Hand-over after Tuesday's visit: a stone yard that runs its own saws and cranes and repairs them itself. They want a crane-hung vacuum lifter with a powered tilt. It takes a slab from a near-upright rack, turns it flat and lays it on a saw table. We expect to build 100 a year.

**Loads**
- Wet sawn slabs up to 750 kg, 60 mm thick and 1.6 m high in the rack. They are often gripped up to 60 mm off centre.
- Strips for window sills and stair treads, 3.2 m long and down to 250 mm wide.
- Small pieces up to 100 kg, which are lifted flat.
- EN 13155 applies: the vacuum must hold twice the load.

**Motion**
- Flat to upright, 90 degrees, at about 15 degrees a second.
- A cut air line must not let the slab swing down.
- If the air supply fails, the slab must stay held for five minutes, with a warning.

**Site**
- There is 7 bar air at the crane and no mains. Everything gets wet and gritty, and any electrics must be IP44.
- The hoist lifts one tonne, so the lifter may weigh 150 kg at most.
- The crane hook needs an opening 75 mm wide. From the hook's seat to the slab's face there is room for 1.25 m.
- Parked, the lifter goes into a bay 2.6 m long.
- One operator steers with both hands and stands clear of the slab. Their own fitter must be able to change worn seals in the yard with spanners.

**Our side**
We are a small steel fabrication shop. We have no machine that can bore or mill a welded frame of this width.

---

**Holding wet stone upright**

The hard case is the slab in the rack, where it hangs by friction alone. 750 kg weighs 7.36 kN. I take 0.5 for rubber on wet stone, and 70 kPa of vacuum, just below the level at which the alarm will speak. Twice the load then needs 2 x 7,360 / (0.5 x 70,000) = 0.42 m² of pad.

One square plate of that area can't grip a 250 mm strip. Round cups of 230 mm could, but it takes eleven, with eleven hoses. I choose four long pads, 194 x 594 mm, which lie across the slab for normal work and turn in line for strips. Inside a 6 mm rim they give 0.42 m², just enough. A square fifth pad of 224 mm in the middle raises the total to 0.47 m² and the factor to 2.2. It also lifts small pieces alone. The worst angle is about 63 degrees, where part of the weight also pulls the slab off the pads. The vacuum's 32.8 kN then stands against 7.36 kN x √(1 + 1/0.5²) = 16.5 kN, and the factor is 1.99. So the alarm speaks at 72 kPa, where it is 1.99 x 72 / 70 = 2.05.

That area only counts if the vacuum reaches the rims, so channels 4 mm wide run through each rubber face. The pads are NBR, pressed in a two-part mould onto a 4 mm aluminium core with studs. Six nuts free a wing pad from its steel plate, four the centre pad, and no screw passes through the vacuum space.

**A beam for slabs and strips**

The four plates ride on one square tube, 60 x 60 x 6 mm in S460 and 2,320 mm long. Each carrier is a short upright tube with a window for the beam. A 10 mm spring plunger locks it in holes at 110 mm pitch. Under it the plate turns on a king pin, locks at 0 or 90 degrees, and floats 5 mm to settle on uneven stone. In line, with the inner carriers at 440 mm and the outer ones at 1,100 mm, the pads span 2,794 mm.

The beam works hardest with the carriers right out, at 880 and 1,100 mm. The bearings stand at 285 mm, so each wing bends the beam with (1.84 + 0.1) kN x (595 + 815) mm = 2.7 kN m, carriers included. With the slab upright, this bends the faces that the 10 mm cross pins pierce. About 16.9 cm³ of section modulus is left there: 161 MPa. Halfway, at 45 degrees, the beam bends over its corners, 39 mm out, and has only 14.0 cm³ at those pins: 195 MPa, 42 % of the yield stress. A proof load of twice the rating makes that 390 MPa, which would take the corners of an S355 tube past yield. S460 stays below its 460 MPa, at a higher price per metre.

The loaded beam bows, by an estimated 6 mm. A rigid centre plate would be pulled off the stone, so mine hangs on two studs. Springs draw it up 2 mm above the wing plates, and it can follow down by 15 mm.

**Turning it with shop air**

The pad faces lie 81 mm from the tilt axis, so an upright 60 mm slab pulls with 7.36 kN x 111 mm = 817 N m. On a handlebar 748 mm out that is 1.1 kN, so it can't be left to the operator's arms. A rotary actuator would sit on the axis, where the beam has to pass. A standard ISO 15552 cylinder above the beam, pushing on a crank, leaves the axis free.

At 7 bar, a 125 mm bore pushes with 8.6 kN. The crank's lever is 130 mm when upright: 1,117 N m, or about 975 if friction takes an eighth. A 100 mm bore gives 715 N m before friction and stalls. Flat, the lever is only 79 mm, but a slab 60 mm off centre asks just 442 N m. Pulling, the cylinder gives 8.03 kN x 79 mm = 634 N m before friction. In between, thickness and offset add up to 7.36 kN x 126 mm = 927 N m at most, but there the lever is 156 mm. Flat, the offset slab takes 5.6 kN of pull, which also lifts the beam's middle and adds 0.8 kN m of bending: 3.5 kN m on the full 19.9 cm³, or 178 MPa, 39 % of the yield stress of S460.

The crank pin sits 157 mm from the axis, which needs 225 mm of stroke. A longer crank would need a taller frame. The stroke also runs 7 degrees past flat, because tank and valves on the handle side make the empty lifter hang handle down, and this levels the pads.

To hold the tilt, I weigh a clamp on the rod against check valves in the cylinder. The clamp is stiffer, but it is one more wearing part in the grit. I screw a pilot-operated check valve straight into each port, so a cut tube leaves the air locked in. The air is a spring, and I expect a full load to settle by about 3 degrees when the lever is let go.

Two 10 mm laser-cut plates form the crank, on a square sleeve. Two 10 mm spring pins fix it to the beam. At 8 bar and the crank's longest lever, 9.8 kN x 157 mm = 1,540 N m, each of their four shear planes takes 1,540 / (4 x 0.03 m) = 12.8 kN. The rod eye has a spherical bearing, so the welded forks need not be exactly square.

**Straight bearings in a frame nobody can bore**

The frame is an A of 25 mm tube, with two arms running back to a handlebar and grips. It is laser-cut plate and sawn tube, welded in a jig and hot-dip galvanised against the wet. It will come back slightly bent, and we can't bore it. So the bearing rings are finished before welding, with 98 mm bores. Bronze bushes of 97.6 mm are then bedded in them with epoxy on one mandrel, which sets both in line. Steel journals with square holes carry the beam. Cross pins locate it at the left bearing only, so the ring spacing is free.

Gripped 60 mm off centre, an upright slab 1.6 m high reaches 860 mm above the tilt axis, up to the shackle. Nothing may stand past the pads, so the shackle bolt has a thin nut and ends 68.5 mm from the middle, 12.5 mm short of the stone.

**Vacuum and warning without mains**

An ejector makes the vacuum from the same air. Behind a check valve, a welded tank of about 5.5 litres keeps a reserve. If the supply fails at 80 kPa, a leak of 0.087 litre of free air a minute uses up the first 8 kPa in five minutes. The main slide valve is locked by a guard pin, so that a coat or an elbow can't open it by mistake. Each plate has its own shut-off.

The alarm runs on a 12 V battery. A first contact arms it at 10 kPa. A second, which opens at 72 kPa as the vacuum falls, lights a green lamp and keeps the buzzer quiet. By itself it would say nothing of a failed supply until the first 8 kPa were gone. So a pressure switch sits in series with it, on a tube from the regulator, and opens when the feed falls below 4 bar. At 100 a year its box is sintered nylon, which needs no mould.

Hoses to the carriers hang in loops long enough for their slide. The centre plate's hose is clipped to the right arm and has a loop behind the tank for the tilt.

**Building it**

Frame, crank, tank and carriers are welded and galvanised first. Then come bushes, journals, cylinder and crank. The beam is pushed through, and the carriers slide on from its ends. The tank is piped on the bench and set on the arms complete. A linch pin at each end of the beam lets the carriers off again.

**Against the brief**

The model below doesn't yet have the longer arms, the longer stroke and the mesh in the alarm box's drain that I call for in this section, and no lifter may leave the shop without them.

- 750 kg flat: met by calculation if gripped centrally. The bonded backs of the wing pads alone, 0.285 m², hold 20 kN, 2.7 times the load. Gripped 60 mm off centre, twice the load pulls with 56 kPa at the ends of the pads, against 70; that counts on vacuum out to the rims and is to be tested. On the backs alone it would be 89 kPa, so this isn't shown; if the rims fail, the backs must grow.
- 750 kg tilted: not shown yet; the sums give 2.2 upright and 2.05 at 63 degrees with the alarm at 72 kPa. At 70 kPa it would be 1.99, a hair under twice; the price is 8 kPa of reserve in place of 10. To be tested, since both rest on the friction of 0.5; below 0.49 the pads must grow. To be checked: that the contact opens at 72 kPa as the vacuum falls, since 2 kPa lower the gain is gone.
- 100 kg flat on the centre pad: met by calculation, 2.1 kN or 2.2 times. Tilted, that pad holds only 1.4 times, so it may tilt no more than 70 kg.
- Strips: met, with pads 224 mm wide at most and 2,794 mm long in line.
- 60 mm slab, 60 mm off centre: not yet certain at 7 bar. Near upright it asks about 890 N m to start, plates included, against 975 on a guessed friction. That friction has to be measured; above a fifth, the bore must grow. At 6 bar about 836 N m is left, which may not start a full load. A full load of 80 mm stone is at the limit even at 7 bar.
- Steelwork: open. EN 13155 also asks it to hold three times the load without letting go. That is 585 MPa in the beam, past yield, so its plastic reserve has to be worked out, and the frame's strength too.
- 15 degrees a second: to be tested; it is set at the throttles.
- Cut line: the tilt stays locked, but gives a few degrees. To be tested. Whether the yard accepts that has to be asked; if not, the rod needs a clamp.
- Five minutes without air: to be tested for leaks. The pressure switch sounds the buzzer as soon as the feed falls below 4 bar, while the vacuum is still whole.
- Mass: the budget is 117 kg, but my tally of pieces comes nearer 131 kg. Both are under 150 kg; to be weighed.
- Hook opening 84 mm: met. Hook seat to slab 1.12 m: met. Parked length: met with the plates across the beam, 2,394 mm at most; in line and right out they reach 2,794 mm, and have to be turned back first.
- IP44: missed as drawn, since a 1 mm wire can enter the alarm box's 2 mm drain hole. It needs a fine mesh, and then the test. Seal change with spanners: met.
- Operator clear of the slab: missed for the tallest ones. As a 1.6 m slab turns flat, its lower edge swings 800 mm out towards the operator, past the handlebar at 748 mm. Gripped 60 mm off centre, it reaches 860 mm. The arms must grow until grips and tilt lever stand beyond that, with room for the operator's body; the length has to be worked out, and the 7 degrees past flat must grow too, because the empty lifter will hang steeper.

Two more weak spots. An upright 60 mm slab has its weight 111 mm off the hook's line, so the lifter leans by up to 6 degrees and the operator has to trim the tilt at the rack. But the stroke ends at 90 degrees to the frame, so a full load stops that much short of upright: missed, until the stroke runs further. The crank's lever is shorter there, so the bore has to be checked again. The stays also bend, because the cylinder pushes 46 mm in front of them; I want strain readings there at proof load.

design.py (build123d, millimetres) builds the pieces and their assembly, and ends with product, the parts list, where each made piece names the folder of its shop programs. Its other words: bodies: what moves as one, the first standing still; joins: how the copies of a body hold; joints: a tree, each at 0 in the pose drawn; flexible: thin and springy; stops: copies that meet at the end of a range; loops: pins that close a linkage; springs: their two ends; cables: drawn only; order: each copy with the way it comes from, and how far; show: about six seconds of the product at work; stands: false if it is held, hung or bolted down; mounted: what a wall, door or bench holds; set: formed after fitting; tube: a soft hose that may be pinched shut; carries: the load of its use; yearly: how many are made in a year; spec: the ratings, loads, sizes and flows of such a product; drives: what moves each axis; tools: tool points with their payload. Part 1 of 4:

FILE: design.py
"""Crane-hung vacuum lifter for stone slabs, with pneumatic tilt. X runs along the beam; the operator stands at -Y."""
from functools import cache
from math import acos, atan2, cos, degrees, hypot, pi, radians, sin, sqrt, tan

from build123d import *


AXIS_Z = 379.3  # the tilt axis above the lowest turn of the hanging air hose; all other heights count from this axis
SIDES = (1, -1)  # right wing, left wing

# ---- standard threads and screws
PITCH = {3: 0.5, 4: 0.7, 5: 0.8, 6: 1, 8: 1.25, 12: 1.75, 27: 2}
CLEAR = {3: 3.4, 4: 4.5, 5: 5.5, 6: 6.6, 8: 10, 12: 13.5}  # ISO 273; coarse for M8, which leaves 2 mm of plate under its countersink
SUNK_HEAD = {6: 13.44, 8: 17.92}  # ISO 10642
WASHER_D, WASHER_BORE, WASHER_T = 12, 6.4, 1.6  # ISO 7089 M6
LOCK_WASHER_D, LOCK_WASHER_BORE, LOCK_WASHER_T = 19.5, 13, 2.5  # DIN 25201-4 M12, under the screws of the cylinder's rear pivot
SPRING_PIN_D, SPRING_PIN_L = 10, 80  # ISO 8752
RIVET_NUT_D, RIVET_NUT_HEAD, RIVET_NUT_L = 6, 7, 11  # M4, with a thin countersunk head
G18, G14, G38, G12 = (9.73, 0.907), (13.16, 1.337), (16.66, 1.337), (20.96, 1.814)  # ISO 228: diameter, pitch
VENT_D = 10  # vents and drains for the zinc bath

# ---- beam
BEAM, BEAM_HALF, BEAM_R = 60, 1160, 8
BEAM_WALL = 6
WINDOW, WINDOW_R = BEAM + 1.2, 7.5  # the square opening of all that rides on the beam: 1 mm of play is left after the zinc
INDEX_X, INDEX_D = range(440, 1101, 110), 11  # lock holes in the top
FACE_HOLE_X, FACE_HOLE_Z, FACE_HOLE_D = (110, 175), 6, 12
LINCH_X, LINCH_D, LINCH_HEAD, LINCH_WIRE = 1145, 6, 10, 2.5

# ---- tilt bearings
RING_X, RING_D, RING_W, RING_FLAT = 285, 114, 44, 55
RING_BORE, BUSH_BORE, BUSH_BED = 98, 90, 0.4  # after galvanising, both bushes are bedded in epoxy on one mandrel, which puts them in line
BUSH_FLANGE_D, BUSH_FLANGE_T, BUSH_PROUD, GREASE_D = 108, 2, 1, 3
JOURNAL_D, END_FLOAT = BUSH_BORE - 0.3, 0.2
COVER_D, COVER_T, COVER_SCREW_R = 106, 6, 39
JOURNAL_END = -RING_W / 2 - BUSH_PROUD - END_FLOAT
JOURNAL_SHOULDER = RING_W / 2 + BUSH_FLANGE_T + END_FLOAT
JOURNAL_TAP = 16
STOP_PIN_GAP = COVER_T + SPRING_PIN_D / 2 + 0.5
STOP_PIN_X = (-RING_X + JOURNAL_SHOULDER + STOP_PIN_GAP, -RING_X + JOURNAL_END - STOP_PIN_GAP)  # the left bearing locates the beam, which is free to slide in the right one

# ---- A-frame and head
STAY, STAY_R = 25, 4
STAY_WALL = 3
KNEE_Z, STAY_LEAN, STAY_BEND_R, STAY_LENGTH, STAY_DRAIN = 144, 17.5, 80, 725, 14
KNEE_TUBE_Z, KNEE_TUBE_L = 110, 2 * RING_X - STAY
HEAD_Z, HEAD_SHOULDER_Z, HEAD_T = 770, 828, 20
EYE_Z, EYE_R, EYE_D, EYE_BOSS_D, EYE_BOSS_T = 870, 34, 29.5, 55, 10
BLOCK_L, BLOCK_H, BLOCK_T, BLOCK_R, BLOCK_BLEND = 106, 50, 25, 6, 5
PIVOT_Y, PIVOT_Z = -46, 738
LUG_T, LUG_GAP, LUG_R, LUG_FRONT, LUG_BACK, LUG_HEEL = 10, 72, 25, -44, 10, 20
PIN_D, PIN_PLAY, PIN_HEAD_D, PIN_HEAD_T, PIN_TAIL = 25, 0.06, 33, 5, 5
CLIP_GROOVE_D, CLIP_GROOVE_W, CLIP_T = 23.9, 1.3, 1.2  # DIN 471 for a 25 mm shaft
SHIM_D, SHIM_T, PIN_FLOAT = 35, 3, 3.2  # shim rings, picked to fit, take up the tolerance of a welded and galvanised fork
SHACKLE_BAR, SHACKLE_JAW, SHACKLE_BOW, SHACKLE_RISE, SHACKLE_EYE, SHACKLE_BOLT = 25, 43, 84, 130, 58, 28
THIN_NUT, SPLIT_PIN_AT, BOLT_TAIL = (27, 41, 13.5), 16.5, 22  # the bolt ends 12.5 mm short of an upright slab

# ---- handle frame
ARM, ARM_R, ARM_Z, ARM_REACH, ARM_CAP_T = 30, 4, 88, 770, 3
ARM_WALL, BAR_WALL, STUB_D = 3, 2, 25
ARM_TOP, ARM_INNER, ARM_OUTER = ARM_Z + ARM / 2, RING_X - ARM / 2, RING_X + ARM / 2
ARM_L = ARM_REACH - ARM_CAP_T - STAY / 2
BAR_Y, BAR_D, STUB_L = -748, 28, 150
BAR_VENT_D, VENT_INSET = 14, 25
GRIP_D, GRIP_L, GRIP_FLANGE_D = 36, 150, 56
CROSS_Y, CROSS_Z = -380, ARM_Z - (ARM - STAY) / 2  # flush with the underside of the arms: a hose passes between it and the tank
TRAY_Y, TRAY_W, TRAY_T, TRAY_R = -541, 138, 3, 3
TRAY_FACE_HOLE, TRAY_FACE_HOLE_D, TAB_AT, TAB = (-27, -15), 5, (5, -611), (40, 28, 6)
STRAP_Y, STRAP_W, STRAP_T, STRAP_R, STRAP_TOP, STRAP_FOOT = -417, 35, 6, 6, 200, 36
STRAP_SCREW_Z = (140, 182)

# ---- crank and cylinder
CRANK_Y, CRANK_Z = -73, 139  # the crank pin: its lever is 79 mm with the slab flat and 130 mm with it upright
TILT_BACK = 7  # empty, the lifter hangs 6.3 degrees handle down: the tilt runs this far past flat, to level the pads
CRANK_T, CRANK_GAP, CRANK_BOSS_R = 10, 48, 30
CRANK_FRONT, CRANK_BACK, CRANK_TOP = -48, 50, 48
CRANK_BELLY, CRANK_THROAT_Z, CRANK_NECK_Y = ((-123, 64), (-103, 24)), 9, -33
SLEEVE, SLEEVE_WALL, SLEEVE_R, SLEEVE_L, SLEEVE_PLAY, SLEEVE_PEGS = 70, 6, 12, 110, 0.6, (45, -45)
SHORTEST, PIN_SPAN, LONGEST = ((Vector(0, CRANK_Y, CRANK_Z).rotate(Axis.X, tilt) - Vector(0, PIVOT_Y, PIVOT_Z)).length for tilt in (-TILT_BACK, 0, 90))
STROKE, ROD_DRAWN = LONGEST - SHORTEST, PIN_SPAN - SHORTEST  # 225 in all, and 8 with the plates flat
CYLINDER_LEAN = degrees(atan2(CRANK_Y - PIVOT_Y, PIVOT_Z - CRANK_Z))
BORE, CYLINDER_W = 125, 134
ROD_D, CYLINDER_L, CAP_L, TIE_PITCH = 32, 385, 44, 110  # ISO 15552, 125 x 225
CLEVIS_REACH, CLEVIS_W, CLEVIS_T, ROD_OUT, ROD_THREAD, ROD_THREAD_L = 50, 70, 20, 65, 27, 54  # ISO 15552: FL, EW, WH, KK, AM
ROD_SHOULDER = CLEVIS_REACH + CYLINDER_L + ROD_OUT + ROD_DRAWN
ROD_EYE, ROD_EYE_W, ROD_EYE_END, ROD_EYE_TAP, LOCKNUT_GAP = 55, 40, 28, 41, 16  # the eye screws in or out until the stroke ends with the plates upright
BEARING_D, BEARING_W, BALL_D, BALL_W, BEARING_SHOULDER_D = 42, 16, 35.5, 20, 37  # ISO 12240-1 GE 25; it finds its own line on the crank pin, 4 mm each way
ROD_EYE_TOP = PIN_SPAN - ROD_SHOULDER - LOCKNUT_GAP

# ---- carriers and suction plates: two long plates on each wing, a square one in the middle
CARRIER_X = {"inner": 440, "outer": 660}
CARRIER, CARRIER_WALL, CARRIER_R, CARRIER_HALF, CARRIER_CAP_T = 80, 5, 8, 36, 8
FLANGE_D, FLANGE_T, LOCK_R = 175, 8, 70
FLANGE_Z = -CARRIER_HALF - FLANGE_T
PLUNGER_THREAD, PLUNGER_PIN, PLUNGER_LIFT, PLUNGER_H, KNOB_D = (16, 1.5), 10, 12, 38, 33
FLOAT = 5
HUB_D, HUB_T = 165, 15
KING_D, KING_SPIGOT_D, KING_PLAY, KING_SCREW_R = 40, 36, 0.5, 12  # the play lets a plate rock until flange and washer carry it
HUB_RECESS_D, RETAINER_D, RETAINER_T = 58, 56, 8
HUB_SCREW_R, SPRING_SEAT, SPRING_SEAT_DEPTH, STOP_SLOT_W = 52, (64, 78), 3, 9
KING_L = FLOAT + HUB_T - RETAINER_T
PLATE_Z, PLATE_T, PLATE_R = FLANGE_Z - FLOAT - HUB_T, 6, 6  # the top of the wing plates
WING_PLATE, WING_PAD, CENTRE_PLATE, CENTRE_PAD = (180, 555), (194, 594), (200, 200), (224, 224)
WING_PORT, CENTRE_PORT, PORT_D = (-53, -182), (24, -73), 18
WING_BOLTS = [(x, y) for x in (-55, 55) for y in (-105, 105)] + [(0, -235), (0, 235)]
CENTRE_BOLTS = [(x, y) for x in (-72, 72) for y in (-44, 44)]
LIP_GAP, LIP_T, LIP_SAG, PAD_R = 1.5, 7.5, (8, 9), 8
WING_FLAT, CENTRE_FLAT = (92, 440), (100, 100)  # the part of a pad that does not droop
WING_BACK, CENTRE_BACK, BACK_T = (145, 492, 8), (180, 180, 50), 8
TREAD_T, TREAD_GROOVE, WING_TREADS, CENTRE_TREADS = 11, 5, (2, 8), (2, 2)
CHANNEL_W, CHANNEL_DEPTHS, PAD_RIM = 4, (2, 1.5), 6  # channels lead the vacuum out to the sealing rim
CORE_T, CORE_RIM, PAD_STUD_L = 4, 2, 20  # each pad is vulcanised onto a core with studs: it unbolts as a spare, and no screw pierces it
PORT_COLLAR_D, BEAD, BEAD_H = 24, (19, 22), 0.8  # the rubber lines each port, and its bead seals on the plate

# ---- two springs draw the centre plate up against a nose on the crank: it rocks with the slab, and stays on it when the loaded beam bows
CENTRE_Z = PLATE_Z + 2  # the wings land first
CENTRE_DROP, ROCK, NOSE_R = 15, 5, 12
NOSE_Z = CENTRE_Z + NOSE_R
FOOT_L, FOOT_T, FOOT_LOBE_R, FOOT_HOLE_D, FLOAT_STUDS = 80, 8, 15, 17, ((0, 54.5), (0, -54.5))
FOOT_TOP = NOSE_Z + FOOT_T / 2
COIL_SPRING_D, COIL_SPRING_WIRE, COIL_SPRING_TURNS, COIL_SPRING_FREE, COIL_SPRING_FITTED = 27, 3, 5, 53, 47  # 10 N/mm each
STUD_D, STUD_COLLAR_D, STUD_HEAD_T, TOMMY_D = 15, 20, 7, 3  # with the slab tilted, the studs carry all the shear that the centre pad can grip
STUD_SCREW, STUD_TAP, STUD_CHAMFER = 8, 17, 0.3  # the screws are class 10.9, tightened to 22 N m
STUD_COLLAR_Z, STUD_HEAD_Z = (FOOT_TOP - CENTRE_Z + rise for rise in (CENTRE_DROP, COIL_SPRING_FITTED))

# ---- vacuum tank
TANK_Y, TANK_Z, TANK_W, TANK_H, TANK_R = -326, 166, 140, 80, 8
TANK_WALL, TANK_END_T, TANK_LAND = 4, 12, 6
TANK_HALF, TANK_TOP = ARM_OUTER - WASHER_T - TANK_END_T, TANK_Z + TANK_H / 2  # washers, picked to fit, fill the gaps to the straps
MOUTH_D, SEAL_BORE, SEAL_CORD, SEAL_GROOVE_W, SEAL_GROOVE_DEPTH = 58, 70, 3, 4, 2.3  # the O-ring is squeezed 23 %
LID_W, LID_H, LID_T, LID_R, LID_BOSS_D, LID_BOSS_T = 120, 114, 8, 6, 62, 7
LID_SCREW_Y, LID_SCREW_Z, CLAMP_BAR, LID_TAP = 42, 44, (114, 22, 6), 8
SOCKET_D, SOCKET_H, SOCKET_SPIGOT, SOCKET_SEAT_D = 25, 10, (20.8, 3), 21
CHECK_SOCKET, DRAIN_SOCKET = (252, -292), (-10, -295)
PAD_SIZE, PAD_SCREWS = (110, 45, 10), ((-35, -15), (35, 15))  # the two mounting pads on top
MANIFOLD_AT, MANIFOLD, MANIFOLD_L, COLUMN_X = (38, -299), 45, 175, 66
GALLERY_Z, GALLERY_D, PORT_TAP, PORT_DEPTH = 25, 11.8, 11, 20
EJECTOR_AT, EJECTOR_H = (-154, -354), 30

# ---- valves and fittings, all G3/8 with 16 mm barbs
MALE_L, FITTING_D, FITTING_BORE, FITTING_RISE, FITTING_ARM, EXTENSION_L = 9, 22, 11, 20, 23, 30
TAIL_HEX, BARB_L, BARB_D, HOSE_D, CLAMP_AT, TAPED_PITCH = 10, 28, 16, 23, 14, 22
SHUT_OFF_L, SHUT_OFF_TRAVEL, MAIN_L, MAIN_TRAVEL, MAIN_GROOVE, MAIN_FLATS = 68, 8, 155, 12, 35, 27
FEED_X, FEED_Z, FILTER_L, SOCKET_HEX = -130, 154, 54, 14  # the line from the tank to the main valve
BRACKET_X, BRACKET_Y, BRACKET_T, BRACKET_R = -112, -606, 6, 8  # the bracket that carries both the main valve and its guard pin
BRACKET_W, BRACKET_H, BRACKET_FOOT_W, BRACKET_FOOT, BRACKET_RELIEF, BRACKET_SCREWS = 162, 80, 112, 44, 20, ((20, 28), (92, 28))
SADDLE, U_BOLT_D, U_BOLT_PITCH, U_BOLT_LEG = (52, 15, 20), 6, 38, 49  # a U-bolt draws each hexagon of the valve onto a saddle
MAIN_X, MAIN_Y = FEED_X + FITTING_ARM, BRACKET_Y - SADDLE[2] - MAIN_FLATS / 2
GUARD_X, SADDLE_X = MAIN_X + MAIN_GROOVE, (MAIN_X + 8.5, MAIN_X + MAIN_L - 10)
U_BOLT_Y = MAIN_Y - MAIN_FLATS / 2 + sqrt(((U_BOLT_PITCH - U_BOLT_D) / 2) ** 2 - (MAIN_FLATS / 2 * tan(radians(30))) ** 2)  # its bow bears on two corners
U_BOLT_HOLES = [(x, FEED_Z + s * U_BOLT_PITCH / 2) for x in SADDLE_X for s in SIDES]
REGULATOR_AT, REGULATOR_SCREWS, BOWL_HOLE_D, INLET_X, INLET_HOLE_D = (-208, -541), ((0, -32), (0, 32)), 38, -38, 20
THROTTLE_AT, THROTTLE_SCREWS = (-92, -539), ((-45, 12), (15, 12))
LEVER_Y, LEVER_VALVE_Y, LEVER_VALVE_SCREWS, LEVER_VALVE_H, LEVER_PIVOT = -722, -668, (-29, 29), 28, 17
TAPE_AT = (((374, -217, 233), (0.5, 0.7, -0.55)), ((-319, -220, 244), (-0.6, 0.6, -0.5)))  # where each pair of wing hoses is taped, and their heading
ARM_TIE_Y, STAY_TIE_RISE, TIE_W, TIE_T = -215, 270, 4.8, 1.2  # the ties that hold the red tubes
P_CLIP_Y, P_CLIP_TURN = -183, -42  # a clip on the right arm holds the centre plate's hose clear of the tank's end plate
P_CLIP_W, P_CLIP_WALL, P_CLIP_REACH, P_CLIP_FOOT_W, P_CLIP_FOOT_T = 12, 2.5, 21, 9, 1  # DIN 3016-1
P_CLIP_EYE = (0, -P_CLIP_REACH, HOSE_D / 2 + P_CLIP_WALL)
ARM_NUT_Y = [LEVER_VALVE_Y + y for y in LEVER_VALVE_SCREWS] + [P_CLIP_Y]
COIL_AT, COIL_TURN, COIL_R, TUBE_D, TUBE_BORE, TUBE_GRIP, PILOT_D = (-220, -517, 0), 32, 43, 8, 6, 14, 4
COIL_END = (-31, -9, -64)
COIL_SPINE = [(23, 15), (23, -45), (21, -105), (14, -156), (4, -205), (-10, -249), (-29, -287), (-55, -319), (-89, -333), (-125, -332), (-156, -310), (-169, -272), (-172, -231),
              (-166, -191), (-155, -156), (-136, -124), (-111, -95), (-81, -66), (-53, -46), (-35, -42)]  # the middle of each turn

# ---- vacuum alarm
BOX_AT, BOX_W, BOX_D, BOX_H, BOX_WALL, BOX_R, BOX_LID_T = (60, -583), 110, 61, 116, 2.5, 4, 6
BUZZER_AT, BUZZER_D, BUTTON_AT = (-29, 88), 19, (30, 79)
LAMP_X, LAMP_Z, LAMP_D = {"red": -4, "green": 2, "yellow": 8}, 78, 3  # danger, safe to lift, charging
BOX_FEET, BOX_POSTS = ((-30, 22), (30, 22)), [(x, z) for x in (-49.5, 49.5) for z in (5.5, 110.5)]
GASKET_T, GASKET_GAP, POST_TIP_D = 2, 1.4, 5.5  # the lid is screwed down on the tips of the posts, and squeezes its gasket 30 %
SENSOR_AT, JACK_AT, JACK_RECESS_D, JACK_RECESS, BOX_DRAIN = (46, 88), (-38, 28), 18, 3, (0, 24)
SUPPLY_AT = (46, 60)  # the pressure switch, below the vacuum switch
BATTERY, BATTERY_X, BATTERY_PLAY = (62, 25, 96), 8, 0.3
BOARD, BOARD_T, BOARD_R, BOARD_Y, BOARD_Z, PLUG_PITCH, BOARD_HOLES = (72, 44), 1.6, 2, 11, 37, 2.5, [(x, y) for x in (-32, 32) for y in (-18, 18)]
# Each plug's place, its number of ways, and the parts whose two leads it takes, from pin 1 on; no two are alike, so none can be swapped
BOARD_PLUGS = {"battery": (22, 16, 2, ["battery"]), "charger": (-22, 16, 3, ["charger"]), "switches": (-20, -16, 6, ["sensor", "arm", "supply"]),
               "panel": (5, -16, 10, ["test", "yellow", "green", "red", "buzzer"])}
LEAD_ENDS = {part: (x + (ways / 2 - 1 - 2 * k) * PLUG_PITCH, y) for x, y, ways, parts in BOARD_PLUGS.values() for k, part in enumerate(parts)}

BASE = (Align.CENTER, Align.CENTER, Align.MIN)
X, Y, Z = Vector(1, 0, 0), Vector(0, 1, 0), Vector(0, 0, 1)
CUT = Mode.SUBTRACT


# ================================================================ features that many pieces share
def frame(origin, z_dir=Z, x_dir=None):
    return Location(Plane(origin=origin, z_dir=z_dir, x_dir=x_dir or (Y if abs(Vector(z_dir).X) > 0.9 else X)))


def rod(d, z0, z1, mode=Mode.ADD):
    with Locations((0, 0, z0)):
        Cylinder(d / 2, z1 - z0, align=BASE, mode=mode)


def block(x0, x1, y0, y1, z0, z1, mode=Mode.ADD):
    with Locations((x0, y0, z0)):
        Box(x1 - x0, y1 - y0, z1 - z0, align=Align.MIN, mode=mode)


def hexagon(flats, z0, z1, mode=Mode.ADD):
    corners = [Vector(flats / 2 / cos(radians(30)), 0, z0).rotate(Axis.Z, 60 * k) for k in range(6)]
    add(Solid.extrude(Face(Wire.make_polygon(corners)), Z * (z1 - z0)), mode=mode)


def holes(d, spots, z0, z1):
    with Locations(*spots):
        rod(d, z0, z1, CUT)


def polar(r, count, start=0):
    return [(r * cos(radians(start + 360 * k / count)), r * sin(radians(start + 360 * k / count))) for k in range(count)]


def drill_depth(thread_depth, pitch):
    return thread_depth + 1.5 * pitch + 0.1


def blind_tap(d, pitch, depth, core=None):
    """A tapped blind hole that goes down from the current place."""
    rod(d, -depth, 0, CUT)
    rod(core or d - pitch, -drill_depth(depth, pitch), 0, CUT)


def countersunk(d, depth):
    """The seat of an ISO 10642 screw, down from the current place."""
    sink = (SUNK_HEAD[d] - CLEAR[d]) / 2
    rod(CLEAR[d], -depth, 0, CUT)
    with Locations((0, 0, -sink)):
        Cone(CLEAR[d] / 2, SUNK_HEAD[d] / 2, sink, align=BASE, mode=CUT)


def half_section(points):
    with BuildSketch(Plane.XZ) as sketch:
        with BuildLine():
            Polyline(*points, close=True)
        make_face()
    return sketch.sketch


def rounded(w, h, r, plane=Plane.XY):
    with BuildSketch(plane) as sketch:
        RectangleRounded(w, h, r)
    return sketch.sketch


def hollow_section(w, h, wall, r, plane=Plane.XY):
    with BuildSketch(plane) as sketch:
        RectangleRounded(w, h, r)
        RectangleRounded(w - 2 * wall, h - 2 * wall, r - wall, mode=CUT)
    return sketch.sketch


def tangent(point, centre, r, turn):
    """Where a line from the point touches the circle."""
    dx, dy = point[0] - centre[0], point[1] - centre[1]
    a = atan2(dy, dx) + turn * acos(r / hypot(dx, dy))
    return centre[0] + r * cos(a), centre[1] + r * sin(a)


def corner(sketch, x, y):
    return sketch.vertices().sort_by_distance((x, y, 0))[0]


def shifted(at, spots):
    return [(at[0] + x, at[1] + y) for x, y in spots]


# ================================================================ frame weldment
def stay_inner_x(z):
    return RING_X - (z - KNEE_Z) * tan(radians(STAY_LEAN)) - STAY / 2 / cos(radians(STAY_LEAN))


@cache
def make_head_plate():
    foot, shoulder = (stay_inner_x(HEAD_Z), 0), (stay_inner_x(HEAD_SHOULDER_Z), HEAD_SHOULDER_Z - HEAD_Z)
    eye = (0, EYE_Z - HEAD_Z)
    touch = tangent(shoulder, eye, EYE_R, 1)
    with BuildPart() as part:
        with BuildSketch():
            with BuildLine():
                Polyline(touch, shoulder, foot, (-foot[0], 0), (-shoulder[0], shoulder[1]), (-touch[0], touch[1]))
                ThreePointArc(touch, (0, eye[1] + EYE_R), (-touch[0], touch[1]))
            make_face()
            with Locations(eye):
                Circle(EYE_D / 2, mode=CUT)
        extrude(amount=HEAD_T, dir=Z)
    return part.part


@cache
def make_eye_boss():
    with BuildPart() as part:
        rod(EYE_BOSS_D, 0, EYE_BOSS_T)
        rod(EYE_D, 0, EYE_BOSS_T, CUT)
    return part.part


@cache
def make_head_block():
    with BuildPart() as part:
        extrude(rounded(BLOCK_L, BLOCK_H, BLOCK_R), BLOCK_T)
        fillet(part.faces().sort_by(Axis.Z)[-1].edges(), BLOCK_BLEND)
    return part.part


@cache
def make_head_lug():
    top = HEAD_Z - PIVOT_Z
    front, back, heel = (LUG_FRONT - PIVOT_Y, top), (LUG_BACK - PIVOT_Y, top), (LUG_BACK - PIVOT_Y, top - LUG_HEEL)
    a, b = tangent(front, (0, 0), LUG_R, 1), tangent(heel, (0, 0), LUG_R, -1)
    with BuildPart() as part:
        with BuildSketch():
            with BuildLine():
                Polyline(b, heel, back, front, a)
                ThreePointArc(a, (-LUG_R, 0), b)
            make_face()
            Circle(PIN_D / 2, mode=CUT)
        extrude(amount=LUG_T, dir=Z)
    return part.part


@cache
def make_stay():
    knee = Vector(0, 0, KNEE_Z - RING_FLAT)
    with BuildPart() as part:
        with BuildLine() as path:
            FilletPolyline((0, 0, 0), knee, knee + Z.rotate(Axis.Y, -STAY_LEAN) * STAY_LENGTH, radius=STAY_BEND_R)
        sweep(hollow_section(STAY, STAY, STAY_WALL, STAY_R), path.line)
        with Locations(frame((0, 0, STAY_DRAIN), -X)):
            rod(VENT_D, 0, STAY, CUT)
    return part.part


@cache
def make_bearing_ring():
    r, b, w, c = RING_D / 2, RING_BORE / 2, RING_W / 2, 0.5
    with BuildPart() as part:
        revolve(half_section([(b, c - w), (b + c, -w), (r - c, -w), (r, c - w), (r, w - c), (r - c, w), (b + c, w), (b, w - c)]), Axis.Z)
        block(-r, r, RING_FLAT, r, -w, w, CUT)  # the flat that the stay stands on
        with Locations(frame((0, 0, 0), -X)):
            rod(6, 0, r, CUT)  # M6 for the grease nipple
    return part.part


def vented_tube(size, wall, r, length):
    with BuildPart() as part:
        extrude(hollow_section(size, size, wall, r, Plane.YZ), length / 2, both=True)
        holes(VENT_D, [(s * (length / 2 - VENT_INSET), 0) for s in SIDES], 0, size)
    return part.part


@cache
def make_knee_tube():
    return vented_tube(STAY, STAY_WALL, STAY_R, KNEE_TUBE_L)


@cache
def make_cross_tube():
    return vented_tube(STAY, STAY_WALL, STAY_R, 2 * ARM_INNER)


@cache
def make_arm():
    with BuildPart() as part:
        extrude(hollow_section(ARM, ARM, ARM_WALL, ARM_R, Plane.XZ.offset(STAY / 2)), ARM_L)
        holes(VENT_D, [(0, -STAY / 2 - VENT_INSET)], 0, ARM)
        with Locations(*[(0, y, ARM / 2) for y in ARM_NUT_Y]):  # for rivet nuts: the tilt valve and the hose's clip fit on either arm
            CounterSinkHole(RIVET_NUT_D / 2, RIVET_NUT_HEAD / 2, ARM / 2, 90)
        with Locations(frame((0, BAR_Y, 0), X)):
            rod(BAR_VENT_D, -ARM, ARM, CUT)
    return part.part


@cache
def make_arm_cap():
    with BuildPart() as part:
        extrude(rounded(ARM, ARM, ARM_R), ARM_CAP_T)
    return part.part


def round_tube(d, bore, length):
    with BuildPart() as part:
        rod(d, 0, length)
        rod(bore, 0, length, CUT)
    return part.part


@cache
def make_handlebar():
    return round_tube(BAR_D, BAR_D - 2 * BAR_WALL, 2 * ARM_INNER)


@cache
def make_grip_stub():
    return round_tube(STUB_D, STUB_D - 2 * BAR_WALL, STUB_L)


def on_tray(at, spots):
    return shifted((at[0], at[1] - TRAY_Y), spots)


TRAY_HOLES = [(BOWL_HOLE_D, on_tray(REGULATOR_AT, [(0, 0)])), (INLET_HOLE_D, on_tray(REGULATOR_AT, [(INLET_X, 0)])),
              (CLEAR[5], on_tray(THROTTLE_AT, THROTTLE_SCREWS) + on_tray(REGULATOR_AT, REGULATOR_SCREWS)),
              (CLEAR[6], on_tray((BRACKET_X, BRACKET_Y), BRACKET_SCREWS) + on_tray(BOX_AT, [BOX_DRAIN])), (CLEAR[4], on_tray(BOX_AT, BOX_FEET))]


@cache
def make_tray():
    w = TRAY_W / 2
    with BuildPart() as part:
        with BuildSketch(Plane.YZ) as section:
            Polygon((-w, -ARM), (TRAY_T - w, -ARM), (TRAY_T - w, -TRAY_T), (w - TRAY_T, -TRAY_T), (w - TRAY_T, -ARM), (w, -ARM), (w, 0), (-w, 0), align=None)
            fillet([corner(section, s * w, 0) for s in SIDES], TRAY_R + TRAY_T)
            fillet([corner(section, s * (w - TRAY_T), -TRAY_T) for s in SIDES], TRAY_R)
        extrude(amount=ARM_INNER, both=True)
        for d, spots in TRAY_HOLES:
            holes(d, spots, -TRAY_T, 0)
        with Locations(frame((TRAY_FACE_HOLE[0], -w, TRAY_FACE_HOLE[1]), Y)):
            rod(TRAY_FACE_HOLE_D, 0, TRAY_T, CUT)
    return part.part


@cache
def make_tray_tab():
    with BuildPart() as part:
        extrude(rounded(*TAB[:2], 3), TAB[2])
        rod(CLEAR[6], 0, TAB[2], CUT)
    return part.part


def angle_section(foot, height, t, r, plane):
    """A bent angle with its outer corner at the origin."""
    with BuildSketch(plane) as section:
        Polygon((0, 0), (foot, 0), (foot, t), (t, t), (t, height), (0, height), align=None)
        fillet(corner(section, 0, 0), r + t)
        fillet(corner(section, t, t), r)
    return section.sketch


STRAP_Z = ARM_Z - ARM / 2 - (STRAP_R - ARM_R) - STRAP_T


@cache
def make_tank_strap():
    with BuildPart() as part:
        extrude(angle_section(STRAP_FOOT, STRAP_TOP - STRAP_Z, STRAP_T, STRAP_R, Plane.YZ), STRAP_W / 2, both=True)
        with Locations(*[frame((0, 0, z - STRAP_Z), Y) for z in STRAP_SCREW_Z]):
            rod(6, 0, STRAP_T, CUT)
    return part.part


# ================================================================ tilt bearings, beam and crank
@cache
def make_bush():
    r, b, f, w, c = (RING_BORE - BUSH_BED) / 2, BUSH_BORE / 2, BUSH_FLANGE_D / 2, RING_W / 2, 0.5
    end, top = -w - BUSH_PROUD, w + BUSH_FLANGE_T
    with BuildPart() as part:
        revolve(half_section([(b, end), (r - c, end), (r, end + c), (r, w), (f, w), (f, top), (b + c, top), (b, top - c)]), Axis.Z)
        with Locations(frame((0, 0, 0), -X)):
            rod(GREASE_D, 0, f, CUT)
    return part.part


@cache
def make_journal():
    r, f, top, c = JOURNAL_D / 2, COVER_D / 2, JOURNAL_SHOULDER + COVER_T, 0.5
    with BuildPart() as part:
        revolve(half_section([(0, JOURNAL_END), (r - c, JOURNAL_END), (r, JOURNAL_END + c), (r, JOURNAL_SHOULDER), (f, JOURNAL_SHOULDER), (f, top - c), (f - c, top), (0, top)]), Axis.Z)
        extrude(rounded(WINDOW, WINDOW, WINDOW_R), RING_W, both=True, mode=CUT)
        with Locations(*[frame((x, y, JOURNAL_END), -Z) for x, y in polar(COVER_SCREW_R, 4)]):
            blind_tap(6, PITCH[6], JOURNAL_TAP)
    return part.part


@cache
def make_cover_flange():
    with BuildPart() as part:
        rod(COVER_D, 0, COVER_T)
        extrude(rounded(WINDOW, WINDOW, WINDOW_R), COVER_T, mode=CUT)
        with Locations(*[(x, y, COVER_T) for x, y in polar(COVER_SCREW_R, 4)]):
            countersunk(6, COVER_T)
    return part.part


@cache
def make_beam():
    with BuildPart() as part:
        extrude(hollow_section(BEAM, BEAM, BEAM_WALL, BEAM_R, Plane.YZ), BEAM_HALF, both=True)
        holes(INDEX_D, [(s * x, 0) for s in SIDES for x in INDEX_X], 0, BEAM)
        with Locations(frame((0, 0, 0), -Y)):
            holes(FACE_HOLE_D, [(s * x, FACE_HOLE_Z) for s in SIDES for x in FACE_HOLE_X], 0, BEAM)
            holes(SPRING_PIN_D, [(x, 0) for x in STOP_PIN_X + SLEEVE_PEGS], -BEAM, BEAM)
            holes(LINCH_D + 0.2, [(s * LINCH_X, 0) for s in SIDES], -BEAM, BEAM)
    return part.part


@cache
def make_crank_sleeve():
    with BuildPart() as part:
        extrude(rounded(SLEEVE, SLEEVE, SLEEVE_R, Plane.YZ), SLEEVE_L / 2, both=True)
        extrude(rounded(WINDOW, WINDOW, WINDOW_R, Plane.YZ), SLEEVE_L / 2, both=True, mode=CUT)
        with Locations(frame((0, 0, 0), -Y)):
            holes(SPRING_PIN_D, [(x, 0) for x in SLEEVE_PEGS], -SLEEVE, SLEEVE)  # two pins carry the torque without play, and the square backs them up
    return part.part


@cache
def make_crank_plate():
    pin, neck, throat = (CRANK_Y, CRANK_Z), (CRANK_NECK_Y, CRANK_TOP), (CRANK_FRONT, CRANK_THROAT_Z)
    a, b = tangent(neck, pin, CRANK_BOSS_R, 1), tangent(CRANK_BELLY[0], pin, CRANK_BOSS_R, -1)
    toe, nose, heel = ((y, NOSE_Z - NOSE_R / cos(radians(ROCK)) + abs(y) * tan(radians(ROCK))) for y in (CRANK_FRONT, 0, CRANK_BACK))
    with BuildPart() as part:
        with BuildSketch() as outline:
            with BuildLine():
                Polyline(b, *CRANK_BELLY, throat, toe, nose, heel, (CRANK_BACK, CRANK_TOP), neck, a)
                ThreePointArc(a, (CRANK_Y, CRANK_Z + CRANK_BOSS_R), b)
            make_face()
            for spot, r in ((CRANK_BELLY[0], 70), (CRANK_BELLY[1], 25), (throat, 8), (nose, NOSE_R), ((CRANK_BACK, CRANK_TOP), 12), (neck, 25)):
                fillet(corner(outline, *spot), r)
            with Locations((SLEEVE_PLAY / 2, SLEEVE_PLAY / 2)):  # the sleeve is clamped against two sides for welding
                RectangleRounded(SLEEVE + SLEEVE_PLAY, SLEEVE + SLEEVE_PLAY, SLEEVE_R, mode=CUT)
            with Locations(pin):
                Circle(PIN_D / 2, mode=CUT)
        extrude(amount=CRANK_T, dir=Z)
    return part.part


@cache
def make_crank_foot():
    with BuildPart() as part:
        with BuildSketch():
            Rectangle(CRANK_GAP, FOOT_L)
            with Locations(*FLOAT_STUDS):
                Circle(FOOT_LOBE_R)
            for s, stud in zip(SIDES, FLOAT_STUDS):
                left, right = ((k * CRANK_GAP / 2, s * FOOT_L / 2) for k in (-s, s))
                Polygon(left, right, tangent(right, stud, FOOT_LOBE_R, 1), tangent(left, stud, FOOT_LOBE_R, -1), align=None)
        extrude(amount=FOOT_T)
        holes(FOOT_HOLE_D, FLOAT_STUDS, 0, FOOT_T)
    return part.part


@cache
def make_float_stud():
    r, k, h, top, c = STUD_D / 2, STUD_COLLAR_D / 2, COIL_SPRING_D / 2, STUD_HEAD_Z + STUD_HEAD_T, 0.5
    with BuildPart() as part:
        revolve(half_section([(0, 0), (r - STUD_CHAMFER, 0), (r, STUD_CHAMFER), (r, STUD_COLLAR_Z), (k, STUD_COLLAR_Z), (k, STUD_HEAD_Z), (h, STUD_HEAD_Z), (h, top - c), (h - c, top), (0, top)]), Axis.Z)
        with Locations(frame((0, 0, 0), -Z)):
            blind_tap(STUD_SCREW, PITCH[STUD_SCREW], STUD_TAP)
        with Locations(frame((0, 0, STUD_HEAD_Z + STUD_HEAD_T / 2), Y)):
            rod(TOMMY_D, -h, h, CUT)  # for the bar that holds it while its screw is tightened
    return part.part


@cache
def make_centre_spring():
    return round_tube(COIL_SPRING_D, COIL_SPRING_D - 2 * COIL_SPRING_WIRE, COIL_SPRING_FITTED)


@cache
def make_rod_eye():
    with BuildPart() as part:
        block(-ROD_EYE_W / 2, ROD_EYE_W / 2, -ROD_EYE / 2, ROD_EYE / 2, -ROD_EYE_END, ROD_EYE_TOP)
        with Locations(frame((0, 0, 0), X)):
            rod(BEARING_SHOULDER_D, -ROD_EYE_W, 0, CUT)
            rod(BEARING_D, -BEARING_W / 2, ROD_EYE_W, CUT)
        with Locations((0, 0, ROD_EYE_TOP)):
            blind_tap(ROD_THREAD, PITCH[ROD_THREAD], ROD_EYE_TAP)
    return part.part


HEAD_GRIP, CRANK_GRIP = LUG_GAP + 2 * LUG_T, CRANK_GAP + 2 * CRANK_T


def pin(grip):
    r, h, g, c = (PIN_D - PIN_PLAY) / 2, PIN_HEAD_D / 2, CLIP_GROOVE_D / 2, 1
    a = -grip - PIN_FLOAT
    b, end = a - CLIP_GROOVE_W, a - CLIP_GROOVE_W - PIN_TAIL
    with BuildPart() as part:
        revolve(half_section([(0, end), (r - c, end), (r, end + c), (r, b), (g, b), (g, a), (r, a), (r, 0), (h, 0), (h, PIN_HEAD_T - c), (h - c, PIN_HEAD_T), (0, PIN_HEAD_T)]), Axis.Z)
    return part.part


@cache
def make_head_pin():
    return pin(HEAD_GRIP)


@cache
def make_crank_pin():
    return pin(CRANK_GRIP)


# ================================================================ carriers, plates and pads
@cache
def make_carrier_tube():
    with BuildPart() as part:
        extrude(hollow_section(CARRIER, CARRIER, CARRIER_WALL, CARRIER_R), CARRIER_HALF, both=True)
        extrude(rounded(WINDOW, WINDOW, WINDOW_R, Plane.YZ), CARRIER, both=True, mode=CUT)
    return part.part


@cache
def make_carrier_cap():
    with BuildPart() as part:
        extrude(rounded(CARRIER, CARRIER, CARRIER_R), CARRIER_CAP_T)
        rod(PLUNGER_THREAD[0], 0, CARRIER_CAP_T, CUT)
    return part.part


@cache
def make_carrier_flange():
    with BuildPart() as part:
        rod(FLANGE_D, 0, FLANGE_T)
        rod(KING_SPIGOT_D + 0.3, 0, FLANGE_T, CUT)
        holes(PLUNGER_THREAD[0], [(0, -LOCK_R)], 0, FLANGE_T)
        holes(8, [(0, LOCK_R)], 0, FLANGE_T)
    return part.part


@cache
def make_king_pin():
    r, s, c = (KING_D - KING_PLAY) / 2, KING_SPIGOT_D / 2, 0.5
    with BuildPart() as part:
        revolve(half_section([(0, -KING_L), (r - c, -KING_L), (r, c - KING_L), (r, 0), (s, 0), (s, FLANGE_T - c), (s - c, FLANGE_T), (0, FLANGE_T)]), Axis.Z)
        holes(6, polar(KING_SCREW_R, 3), -KING_L, FLANGE_T)
    return part.part


STOP_SLOT_TRIM = degrees((STOP_SLOT_W - 8) / 2 / LOCK_R)  # the slot's ends touch the M8 stop screw at 0 and 90 degrees
HUB_LOCKS = [(0, -LOCK_R), (-LOCK_R, 0)]


@cache
def make_swivel_hub():
    r, b, e, c = HUB_D / 2, KING_D / 2, HUB_RECESS_D / 2, 0.5
    with BuildPart() as part:
        revolve(half_section([(e, 0), (r, 0), (r, HUB_T - 2 * c), (r - 2 * c, HUB_T), (b + c, HUB_T), (b, HUB_T - c), (b, RETAINER_T), (e, RETAINER_T)]), Axis.Z)
        with BuildSketch(Plane.XY.offset(HUB_T)):
            Circle(SPRING_SEAT[1] / 2)
            Circle(SPRING_SEAT[0] / 2, mode=CUT)
        extrude(amount=-SPRING_SEAT_DEPTH, mode=CUT)
        with BuildSketch():
            with BuildLine(mode=Mode.PRIVATE):
                path = CenterArc((0, 0), LOCK_R, STOP_SLOT_TRIM, 90 - 2 * STOP_SLOT_TRIM)
            SlotArc(path, STOP_SLOT_W)
        extrude(amount=HUB_T, dir=Z, mode=CUT)
        holes(INDEX_D, HUB_LOCKS, 0, HUB_T)
        holes(6, polar(HUB_SCREW_R, 4, 45), 0, HUB_T)
    return part.part


@cache
def make_retaining_washer():
    with BuildPart() as part:
        rod(RETAINER_D, 0, RETAINER_T)
        with Locations(*[(x, y, RETAINER_T) for x, y in polar(KING_SCREW_R, 3)]):
            countersunk(6, RETAINER_T)
    return part.part


@cache
def make_right_wing_plate():
    with BuildPart() as part:
        extrude(rounded(*WING_PLATE, PLATE_R), PLATE_T)
        rod(HUB_RECESS_D, 0, PLATE_T, CUT)
        holes(CLEAR[6], WING_BOLTS, 0, PLATE_T)
        holes(G38[0], [WING_PORT], 0, PLATE_T)
        with Locations(*[frame((x, y, 0), -Z) for x, y in polar(HUB_SCREW_R, 4, 45)]):
            countersunk(6, PLATE_T)
    return part.part


@cache
def make_left_wing_plate():
    with BuildPart() as part:
        add(make_right_wing_plate())
        mirror(about=Plane.YZ, mode=Mode.REPLACE)
    return part.part


@cache
def make_centre_plate():
    with BuildPart() as part:
        extrude(rounded(*CENTRE_PLATE, PLATE_R), PLATE_T)
        holes(CLEAR[6], CENTRE_BOLTS, 0, PLATE_T)
        holes(G38[0], [CENTRE_PORT], 0, PLATE_T)
        with Locations(*[frame((x, y, 0), -Z) for x, y in FLOAT_STUDS]):
            countersunk(STUD_SCREW, PLATE_T)
    return part.part


def drooping_line(size, flat, sag, plane, top=0):
    """A level line whose ends curve down, so that they hang by sag at the given size."""
    run = (size - flat) / 2
    r = (run ** 2 + sag ** 2) / (2 * sag)
    turn = (run + 8) / r
    with BuildLine(plane) as line:
        Line((-flat / 2, top), (flat / 2, top))
        for s in SIDES:
            TangentArc((s * flat / 2, top), (s * (flat / 2 + r * sin(turn)), top - r + r * cos(turn)), tangent=(s, 0))
    return line.wire()


def drooping_sheet(size, flat, depth, t):
    """A sheet that lies depth under the plate, and whose sides and ends curve down."""
    upper, lower = (drooping_line(size[0], flat[0], LIP_SAG[0], Plane.XZ, -z) for z in (depth, depth + t))
    ends = [Edge.make_line(*(w.vertices().sort_by(Axis.X)[k] for w in (upper, lower))) for k in (0, -1)]
    section = Face(Wire([*upper.edges(), *lower.edges(), *ends]))
    path = drooping_line(size[1], flat[1], LIP_SAG[1], Plane.YZ)
    with BuildPart() as part:
        extrude(section, flat[1] / 2, both=True)
        for arc in path.edges().filter_by(GeomType.CIRCLE):
            s = 1 if arc.center().Y > 0 else -1
            revolve(section.moved(Pos(0, s * flat[1] / 2)), Axis(arc.arc_center, -s * X), degrees(arc.length / arc.radius))
    return part.part


def pad_channels(size, flat, treads, ports):
    """A ring inside the rim with channels along the pad, and shallower ones across it, from the treads and the ports."""
    cutters, (w, length) = [], (side - 2 * PAD_RIM for side in size)
    with BuildSketch() as along:
        add(hollow_section(w, length, CHANNEL_W, PAD_R))
        with GridLocations(flat[0] / treads[0], 0, treads[0] + 1, 1):
            Rectangle(CHANNEL_W, length - CHANNEL_W)
    with BuildSketch() as across:
        with Locations(*[(0, flat[1] * (k / treads[1] - 0.5)) for k in range(treads[1] + 1)], (0, ports[0][1])):
            Rectangle(w - CHANNEL_W, CHANNEL_W)
    for plan, depth in zip((along, across), CHANNEL_DEPTHS):
        with BuildPart() as part:
            extrude(plan.sketch, -40)
            add(drooping_sheet(size, flat, LIP_GAP + LIP_T - depth, LIP_T), mode=Mode.INTERSECT)
        cutters.append(part.part)
    return cutters


def pad_body(size, flat, back, treads, ports):
    """A flared lip, the back and the grooved friction face; at 40 Shore A the lifter's weight lays the lip flat."""
    tread = [f / n - TREAD_GROOVE for f, n in zip(flat, treads)]
    with BuildPart() as part:
        add(drooping_sheet(size, flat, LIP_GAP, LIP_T))
        extrude(rounded(*size, PAD_R), -40, mode=Mode.INTERSECT)
        extrude(rounded(*back), -BACK_T)
        add(pad_channels(size, flat, treads, ports), mode=CUT)
        with BuildSketch(Plane.XY.offset(-BACK_T)):
            with GridLocations(flat[0] / treads[0], flat[1] / treads[1], *treads):
                RectangleRounded(*tread, 4)
        extrude(amount=BACK_T - TREAD_T)
    return part.part


def pad_core(back, ports, bolts=()):
    with BuildPart() as part:
        extrude(rounded(back[0] - 2 * CORE_RIM, back[1] - 2 * CORE_RIM, back[2] - CORE_RIM), CORE_T)
        holes(PORT_COLLAR_D, ports, 0, CORE_T)
        if bolts:
            holes(6, bolts, 0, CORE_T)
    return part.part


def pad(size, flat, back, treads, ports):
    with BuildPart() as part:
        add(pad_body(size, flat, back, treads, ports))
        with Locations((0, 0, -CORE_T)):
            add(pad_core(back, ports), mode=CUT)
        holes(PORT_D, ports, -20, 0)
        with BuildSketch():
            with Locations(*ports):
                Circle(BEAD[1] / 2)
                Circle(BEAD[0] / 2, mode=CUT)
        extrude(amount=BEAD_H)
    return part.part


WING_PORTS = [(s * WING_PORT[0], WING_PORT[1]) for s in SIDES]  # one for either wing: the plate shuts the other
WING_PAD_BODY, CENTRE_PAD_BODY = (WING_PAD, WING_FLAT, WING_BACK, WING_TREADS, WING_PORTS), (CENTRE_PAD, CENTRE_FLAT, CENTRE_BACK, CENTRE_TREADS, [CENTRE_PORT])


@cache
def make_wing_core():
    return pad_core(WING_BACK, WING_PORTS, WING_BOLTS)


@cache
def make_centre_core():
    return pad_core(CENTRE_BACK, [CENTRE_PORT], CENTRE_BOLTS)


@cache
def make_wing_pad():
    return pad(*WING_PAD_BODY)


@cache
def make_centre_pad():
    return pad(*CENTRE_PAD_BODY)


# ================================================================ vacuum tank and what sits on it
LID_SCREWS = [(a * LID_SCREW_Y, b * LID_SCREW_Z) for a in SIDES for b in SIDES]
TANK_LUG_SCREWS = [(STRAP_Y - TANK_Y, z - TANK_Z) for z in STRAP_SCREW_Z]
TANK_PORTS = [((FEED_X, -TANK_W / 2, FEED_Z - TANK_Z), -Y), ((CHECK_SOCKET[0], CHECK_SOCKET[1] - TANK_Y, TANK_H / 2), Z), ((DRAIN_SOCKET[0], DRAIN_SOCKET[1] - TANK_Y, -TANK_H / 2), -Z)]


@cache
def make_tank_tube():
    with BuildPart() as part:
        extrude(hollow_section(TANK_W, TANK_H, TANK_WALL, TANK_R, Plane.YZ), TANK_HALF, both=True)
        with Locations(*[frame(spot, way) for spot, way in TANK_PORTS]):
            rod(SOCKET_SEAT_D, -TANK_WALL - 1, 0, CUT)
    return part.part

@cache
def make_tank_end():
    front, back, foot = STRAP_Y - STRAP_W / 2 - TANK_Y, TANK_W / 2 + TANK_LAND, ARM_TOP - TANK_Z
    step, lug, top = -TANK_W / 2 - TANK_LAND, STRAP_TOP - TANK_Z, LID_H / 2 + 1
    with BuildPart() as part:
        with BuildSketch() as outline:
            Polygon((front, foot), (back, foot), (back, top), (step + TANK_LAND, top), (step - TANK_LAND, lug), (front, lug), align=None)
            fillet(outline.vertices(), 6)
        extrude(amount=TANK_END_T)
        holes(CLEAR[6], TANK_LUG_SCREWS, 0, TANK_END_T)
    return part.part


@cache
def make_tank_mouth():
    with BuildPart() as part:
        add(make_tank_end())
        rod(MOUTH_D, 0, TANK_END_T, CUT)
        with Locations(*[(x, y, TANK_END_T) for x, y in LID_SCREWS]):
            blind_tap(6, PITCH[6], LID_TAP)
    return part.part


@cache
def make_tank_lid():
    with BuildPart() as part:
        extrude(rounded(LID_W, LID_H, LID_R), LID_T)
        rod(LID_BOSS_D, LID_T, LID_T + LID_BOSS_T)
        chamfer(part.edges().group_by(Axis.Z)[-1], 1)
        holes(CLEAR[6], LID_SCREWS, 0, LID_T)
        with BuildSketch():
            Circle(SEAL_BORE / 2 + SEAL_GROOVE_W)
            Circle(SEAL_BORE / 2, mode=CUT)
        extrude(amount=SEAL_GROOVE_DEPTH, dir=Z, mode=CUT)
    return part.part


@cache
def make_clamp_bar():
    with BuildPart() as part:
        extrude(rounded(*CLAMP_BAR[:2], 6), CLAMP_BAR[2])
        holes(CLEAR[6], [(s * LID_SCREW_Y, 0) for s in SIDES], 0, CLAMP_BAR[2])
    return part.part


@cache
def make_tank_socket():
    with BuildPart() as part:
        rod(SOCKET_D, 0, SOCKET_H)
        rod(SOCKET_SPIGOT[0], -SOCKET_SPIGOT[1], 0)
        rod(G38[0], -SOCKET_SPIGOT[1], SOCKET_H, CUT)  # G3/8
    return part.part


@cache
def make_tank_pad():
    with BuildPart() as part:
        extrude(rounded(*PAD_SIZE[:2], 4), PAD_SIZE[2])
        holes(5, PAD_SCREWS, 0, PAD_SIZE[2])
    return part.part


MANIFOLD_PORTS = [((-COLUMN_X, MANIFOLD / 2, GALLERY_Z), Y), ((0, -MANIFOLD / 2, GALLERY_Z), -Y)] + [((s * COLUMN_X, 0, MANIFOLD), Z) for s in SIDES]
GALLERY_ENDS, G38_CORE = [frame((s * MANIFOLD_L / 2, 0, GALLERY_Z), s * X) for s in SIDES], 15.5


@cache
def make_manifold():
    with BuildPart() as part:
        Box(MANIFOLD_L, MANIFOLD, MANIFOLD, align=BASE)
        with Locations(*GALLERY_ENDS):
            rod(GALLERY_D, -MANIFOLD_L / 2, 0, CUT)
            rod(G14[0], -PORT_TAP, 0, CUT)  # G1/4
        with Locations(*[frame(spot, way) for spot, way in MANIFOLD_PORTS]):
            rod(G38[0], -PORT_TAP, 0, CUT)  # G3/8
            rod(G38_CORE, -PORT_DEPTH, 0, CUT)
        holes(CLEAR[5], PAD_SCREWS, 0, MANIFOLD)
    return part.part


@cache
def make_valve_bracket():
    with BuildPart() as part:
        extrude(angle_section(BRACKET_FOOT, BRACKET_H, BRACKET_T, BRACKET_R, Plane.YZ), BRACKET_W, dir=X)
        block(BRACKET_FOOT_W, BRACKET_W, 0, BRACKET_FOOT, 0, BRACKET_RELIEF, CUT)  # room for the alarm and its tube
        holes(CLEAR[6], BRACKET_SCREWS, 0, BRACKET_T)
        with Locations(*[frame((x - BRACKET_X, 0, z - ARM_TOP), Y) for x, z in U_BOLT_HOLES]):
            rod(CLEAR[6], 0, BRACKET_T, CUT)
        with Locations(frame((GUARD_X - BRACKET_X, 0, FEED_Z - ARM_TOP), Y)):
            rod(PLUNGER_THREAD[0], 0, BRACKET_T, CUT)
    return part.part


@cache
def make_valve_saddle():
    with BuildPart() as part:
        Box(*SADDLE, align=BASE)
        holes(CLEAR[6], [(s * U_BOLT_PITCH / 2, 0) for s in SIDES], 0, SADDLE[2])
    return part.part


# ================================================================ vacuum alarm
@cache
def make_alarm_box():
    front, inner = Plane.XZ.shift_origin((0, 0, BOX_H / 2)), BOX_WALL
    left, right = (BATTERY_X + s * (BATTERY[0] / 2 + BATTERY_PLAY) for s in (-1, 1))
    stop, roof = BOX_D - BATTERY[1] - BATTERY_PLAY, inner + BATTERY[2] + BATTERY_PLAY
    with BuildPart() as part:
        extrude(rounded(BOX_W, BOX_H, BOX_R, front), -BOX_D)
        fillet(part.faces().sort_by(Axis.Y)[0].edges(), 2)
        extrude(rounded(BOX_W - 2 * inner, BOX_H - 2 * inner, BOX_R - inner, front.offset(-inner)), -BOX_D, mode=CUT)
        block(left - 2, right + 2, stop - 2, BOX_D, inner, inner + 6)  # the battery's cradle
        block(left - 2, right + 2, stop - 2, BOX_D, roof - 6, BOX_H - inner)
        block(left, right, stop, BOX_D, inner, roof, CUT)
        with Locations(*[frame((x, 0, z), Y) for x, z in BOX_POSTS]):
            rod(8, inner, BOX_D)
            rod(POST_TIP_D, BOX_D, BOX_D + GASKET_GAP)
            rod(2.3, BOX_D - 8, BOX_D + GASKET_GAP, CUT)
        with Locations(*[frame((x, 0, BOARD_Z - y), Y) for x, y in BOARD_HOLES]):
            rod(7, inner, BOARD_Y)
            rod(2.3, 1.5, BOARD_Y, CUT)
        with Locations(*BOX_FEET):
            rod(10, inner, 11)
            rod(5, 0, 9, CUT)
        holes(2, [BOX_DRAIN], 0, inner)  # it drains and breathes through the tray
        for (x, z), d in ((BUZZER_AT, BUZZER_D + 0.3), (BUTTON_AT, 7.2), *[((x, LAMP_Z), LAMP_D + 0.1) for x in LAMP_X.values()]):
            with Locations(frame((x, 0, z), Y)):
                rod(d, 0, inner, CUT)
        with Locations(*[frame((-BOX_W / 2, *where), X) for where in (SENSOR_AT, SUPPLY_AT)]):
            rod(10, 0, inner, CUT)
    return part.part


def box_cover(t, post_d, jack_d):
    with BuildPart() as part:
        extrude(rounded(BOX_W, BOX_H, BOX_R, Plane.XY.shift_origin((0, -BOX_H / 2, 0))), t)
        holes(post_d, [(x, -z) for x, z in BOX_POSTS], 0, t)
        holes(jack_d, [(JACK_AT[0], -JACK_AT[1])], 0, t)
    return part.part


@cache
def make_alarm_lid():
    with BuildPart() as part:
        add(box_cover(BOX_LID_T, CLEAR[3], 8.2))
        holes(JACK_RECESS_D, [(JACK_AT[0], -JACK_AT[1])], BOX_LID_T - JACK_RECESS, BOX_LID_T)
    return part.part


@cache
def make_lid_gasket():
    return box_cover(GASKET_T, POST_TIP_D + 0.5, JACK_RECESS_D)


@cache
def make_alarm_board():
    with BuildPart() as part:
        extrude(rounded(*BOARD, BOARD_R), BOARD_T)
        holes(3.2, BOARD_HOLES, 0, BOARD_T)
    return part.part


# ================================================================ bought: screws and small hardware
@cache
def make_cap_screw(d, length):
    with BuildPart() as part:
        rod(d, -length, 0)
        rod({4: 7, 5: 8.5, 6: 10, 12: 18}[d], 0, d)
        hexagon({4: 3, 5: 4, 6: 5, 12: 10}[d], 0.45 * d, d, CUT)
    return part.part


@cache
def make_button_screw(d, length):
    r, h = {4: 3.8, 5: 4.75, 6: 5.25, 8: 7}[d], 0.55 * d
    with BuildPart() as part:
        revolve(half_section([(0, -length), (d / 2, -length), (d / 2, 0), (r, 0), (r, 0.15 * h), (0.8 * r, 0.65 * h), (0.45 * r, h), (0, h)]), Axis.Z)
        hexagon({4: 2.5, 5: 3, 6: 4, 8: 5}[d], 0.3 * h, h, CUT)
    return part.part


@cache
def make_sunk_screw(d, length):
    r = SUNK_HEAD[d] / 2
    with BuildPart() as part:
        revolve(half_section([(0, -length), (d / 2, -length), (d / 2, d / 2 - r), (r, 0), (0, 0)]), Axis.Z)
        hexagon(d - 2, -0.4 * d, 0, CUT)
    return part.part


@cache
def make_tapping_screw(length):
    with BuildPart() as part:
        revolve(half_section([(0, -length), (0.3, -length), (1.45, 2.3 - length), (1.45, 0), (2.75, 0), (2.75, 1.4), (1.8, 2.4), (0, 2.4)]), Axis.Z)
    return part.part


@cache
def make_nut(d, flats, height, collar=0):
    with BuildPart() as part:
        hexagon(flats, 0, height)
        if collar:
            rod(flats - 1, height, height + collar)
        rod(d, 0, height + collar, CUT)
    return part.part


@cache
def make_pad_stud():
    with BuildPart() as part:
        rod(6, 0, PAD_STUD_L)  # its flush head is left off
    return part.part


@cache
def make_u_bolt():
    r = U_BOLT_PITCH / 2
    with BuildPart() as part:
        with BuildLine(Plane.XZ) as path:
            Line((r, U_BOLT_LEG), (r, 0))
            ThreePointArc((r, 0), (0, -r), (-r, 0))
            Line((-r, 0), (-r, U_BOLT_LEG))
        with BuildSketch(Plane.XY.offset(U_BOLT_LEG)):
            with Locations((r, 0)):
                Circle(U_BOLT_D / 2)
        sweep(path=path.line)
    return part.part


@cache
def make_washer():
    return round_tube(WASHER_D, WASHER_BORE, WASHER_T)


@cache
def make_lock_washer():
    return round_tube(LOCK_WASHER_D, LOCK_WASHER_BORE, LOCK_WASHER_T)  # the pair as one ring, without its cams and teeth


@cache
def make_spring_pin():
    r, b, h = SPRING_PIN_D / 2 + 0.02, SPRING_PIN_D / 2 - 2, SPRING_PIN_L / 2  # as driven in: it is 10.5 across when free
    with BuildPart() as part:
        revolve(half_section([(b, -h), (r - 0.6, -h), (r, 2 - h), (r, h - 2), (r - 0.6, h), (b, h)]), Axis.Z)
        block(-0.25, 0.25, 0, SPRING_PIN_D, -h, h, CUT)
    return part.part


@cache
def make_rivet_nut():
    r, h, bulge = RIVET_NUT_D / 2, RIVET_NUT_HEAD / 2, -ARM_WALL - 1.2
    with BuildPart() as part:
        revolve(half_section([(2.3, 0), (h, 0), (r, r - h), (r, -ARM_WALL), (r + 1, -ARM_WALL), (r + 1, bulge), (r, bulge), (r, -RIVET_NUT_L), (2, -RIVET_NUT_L), (2, -5), (2.3, -5)]), Axis.Z)
    return part.part
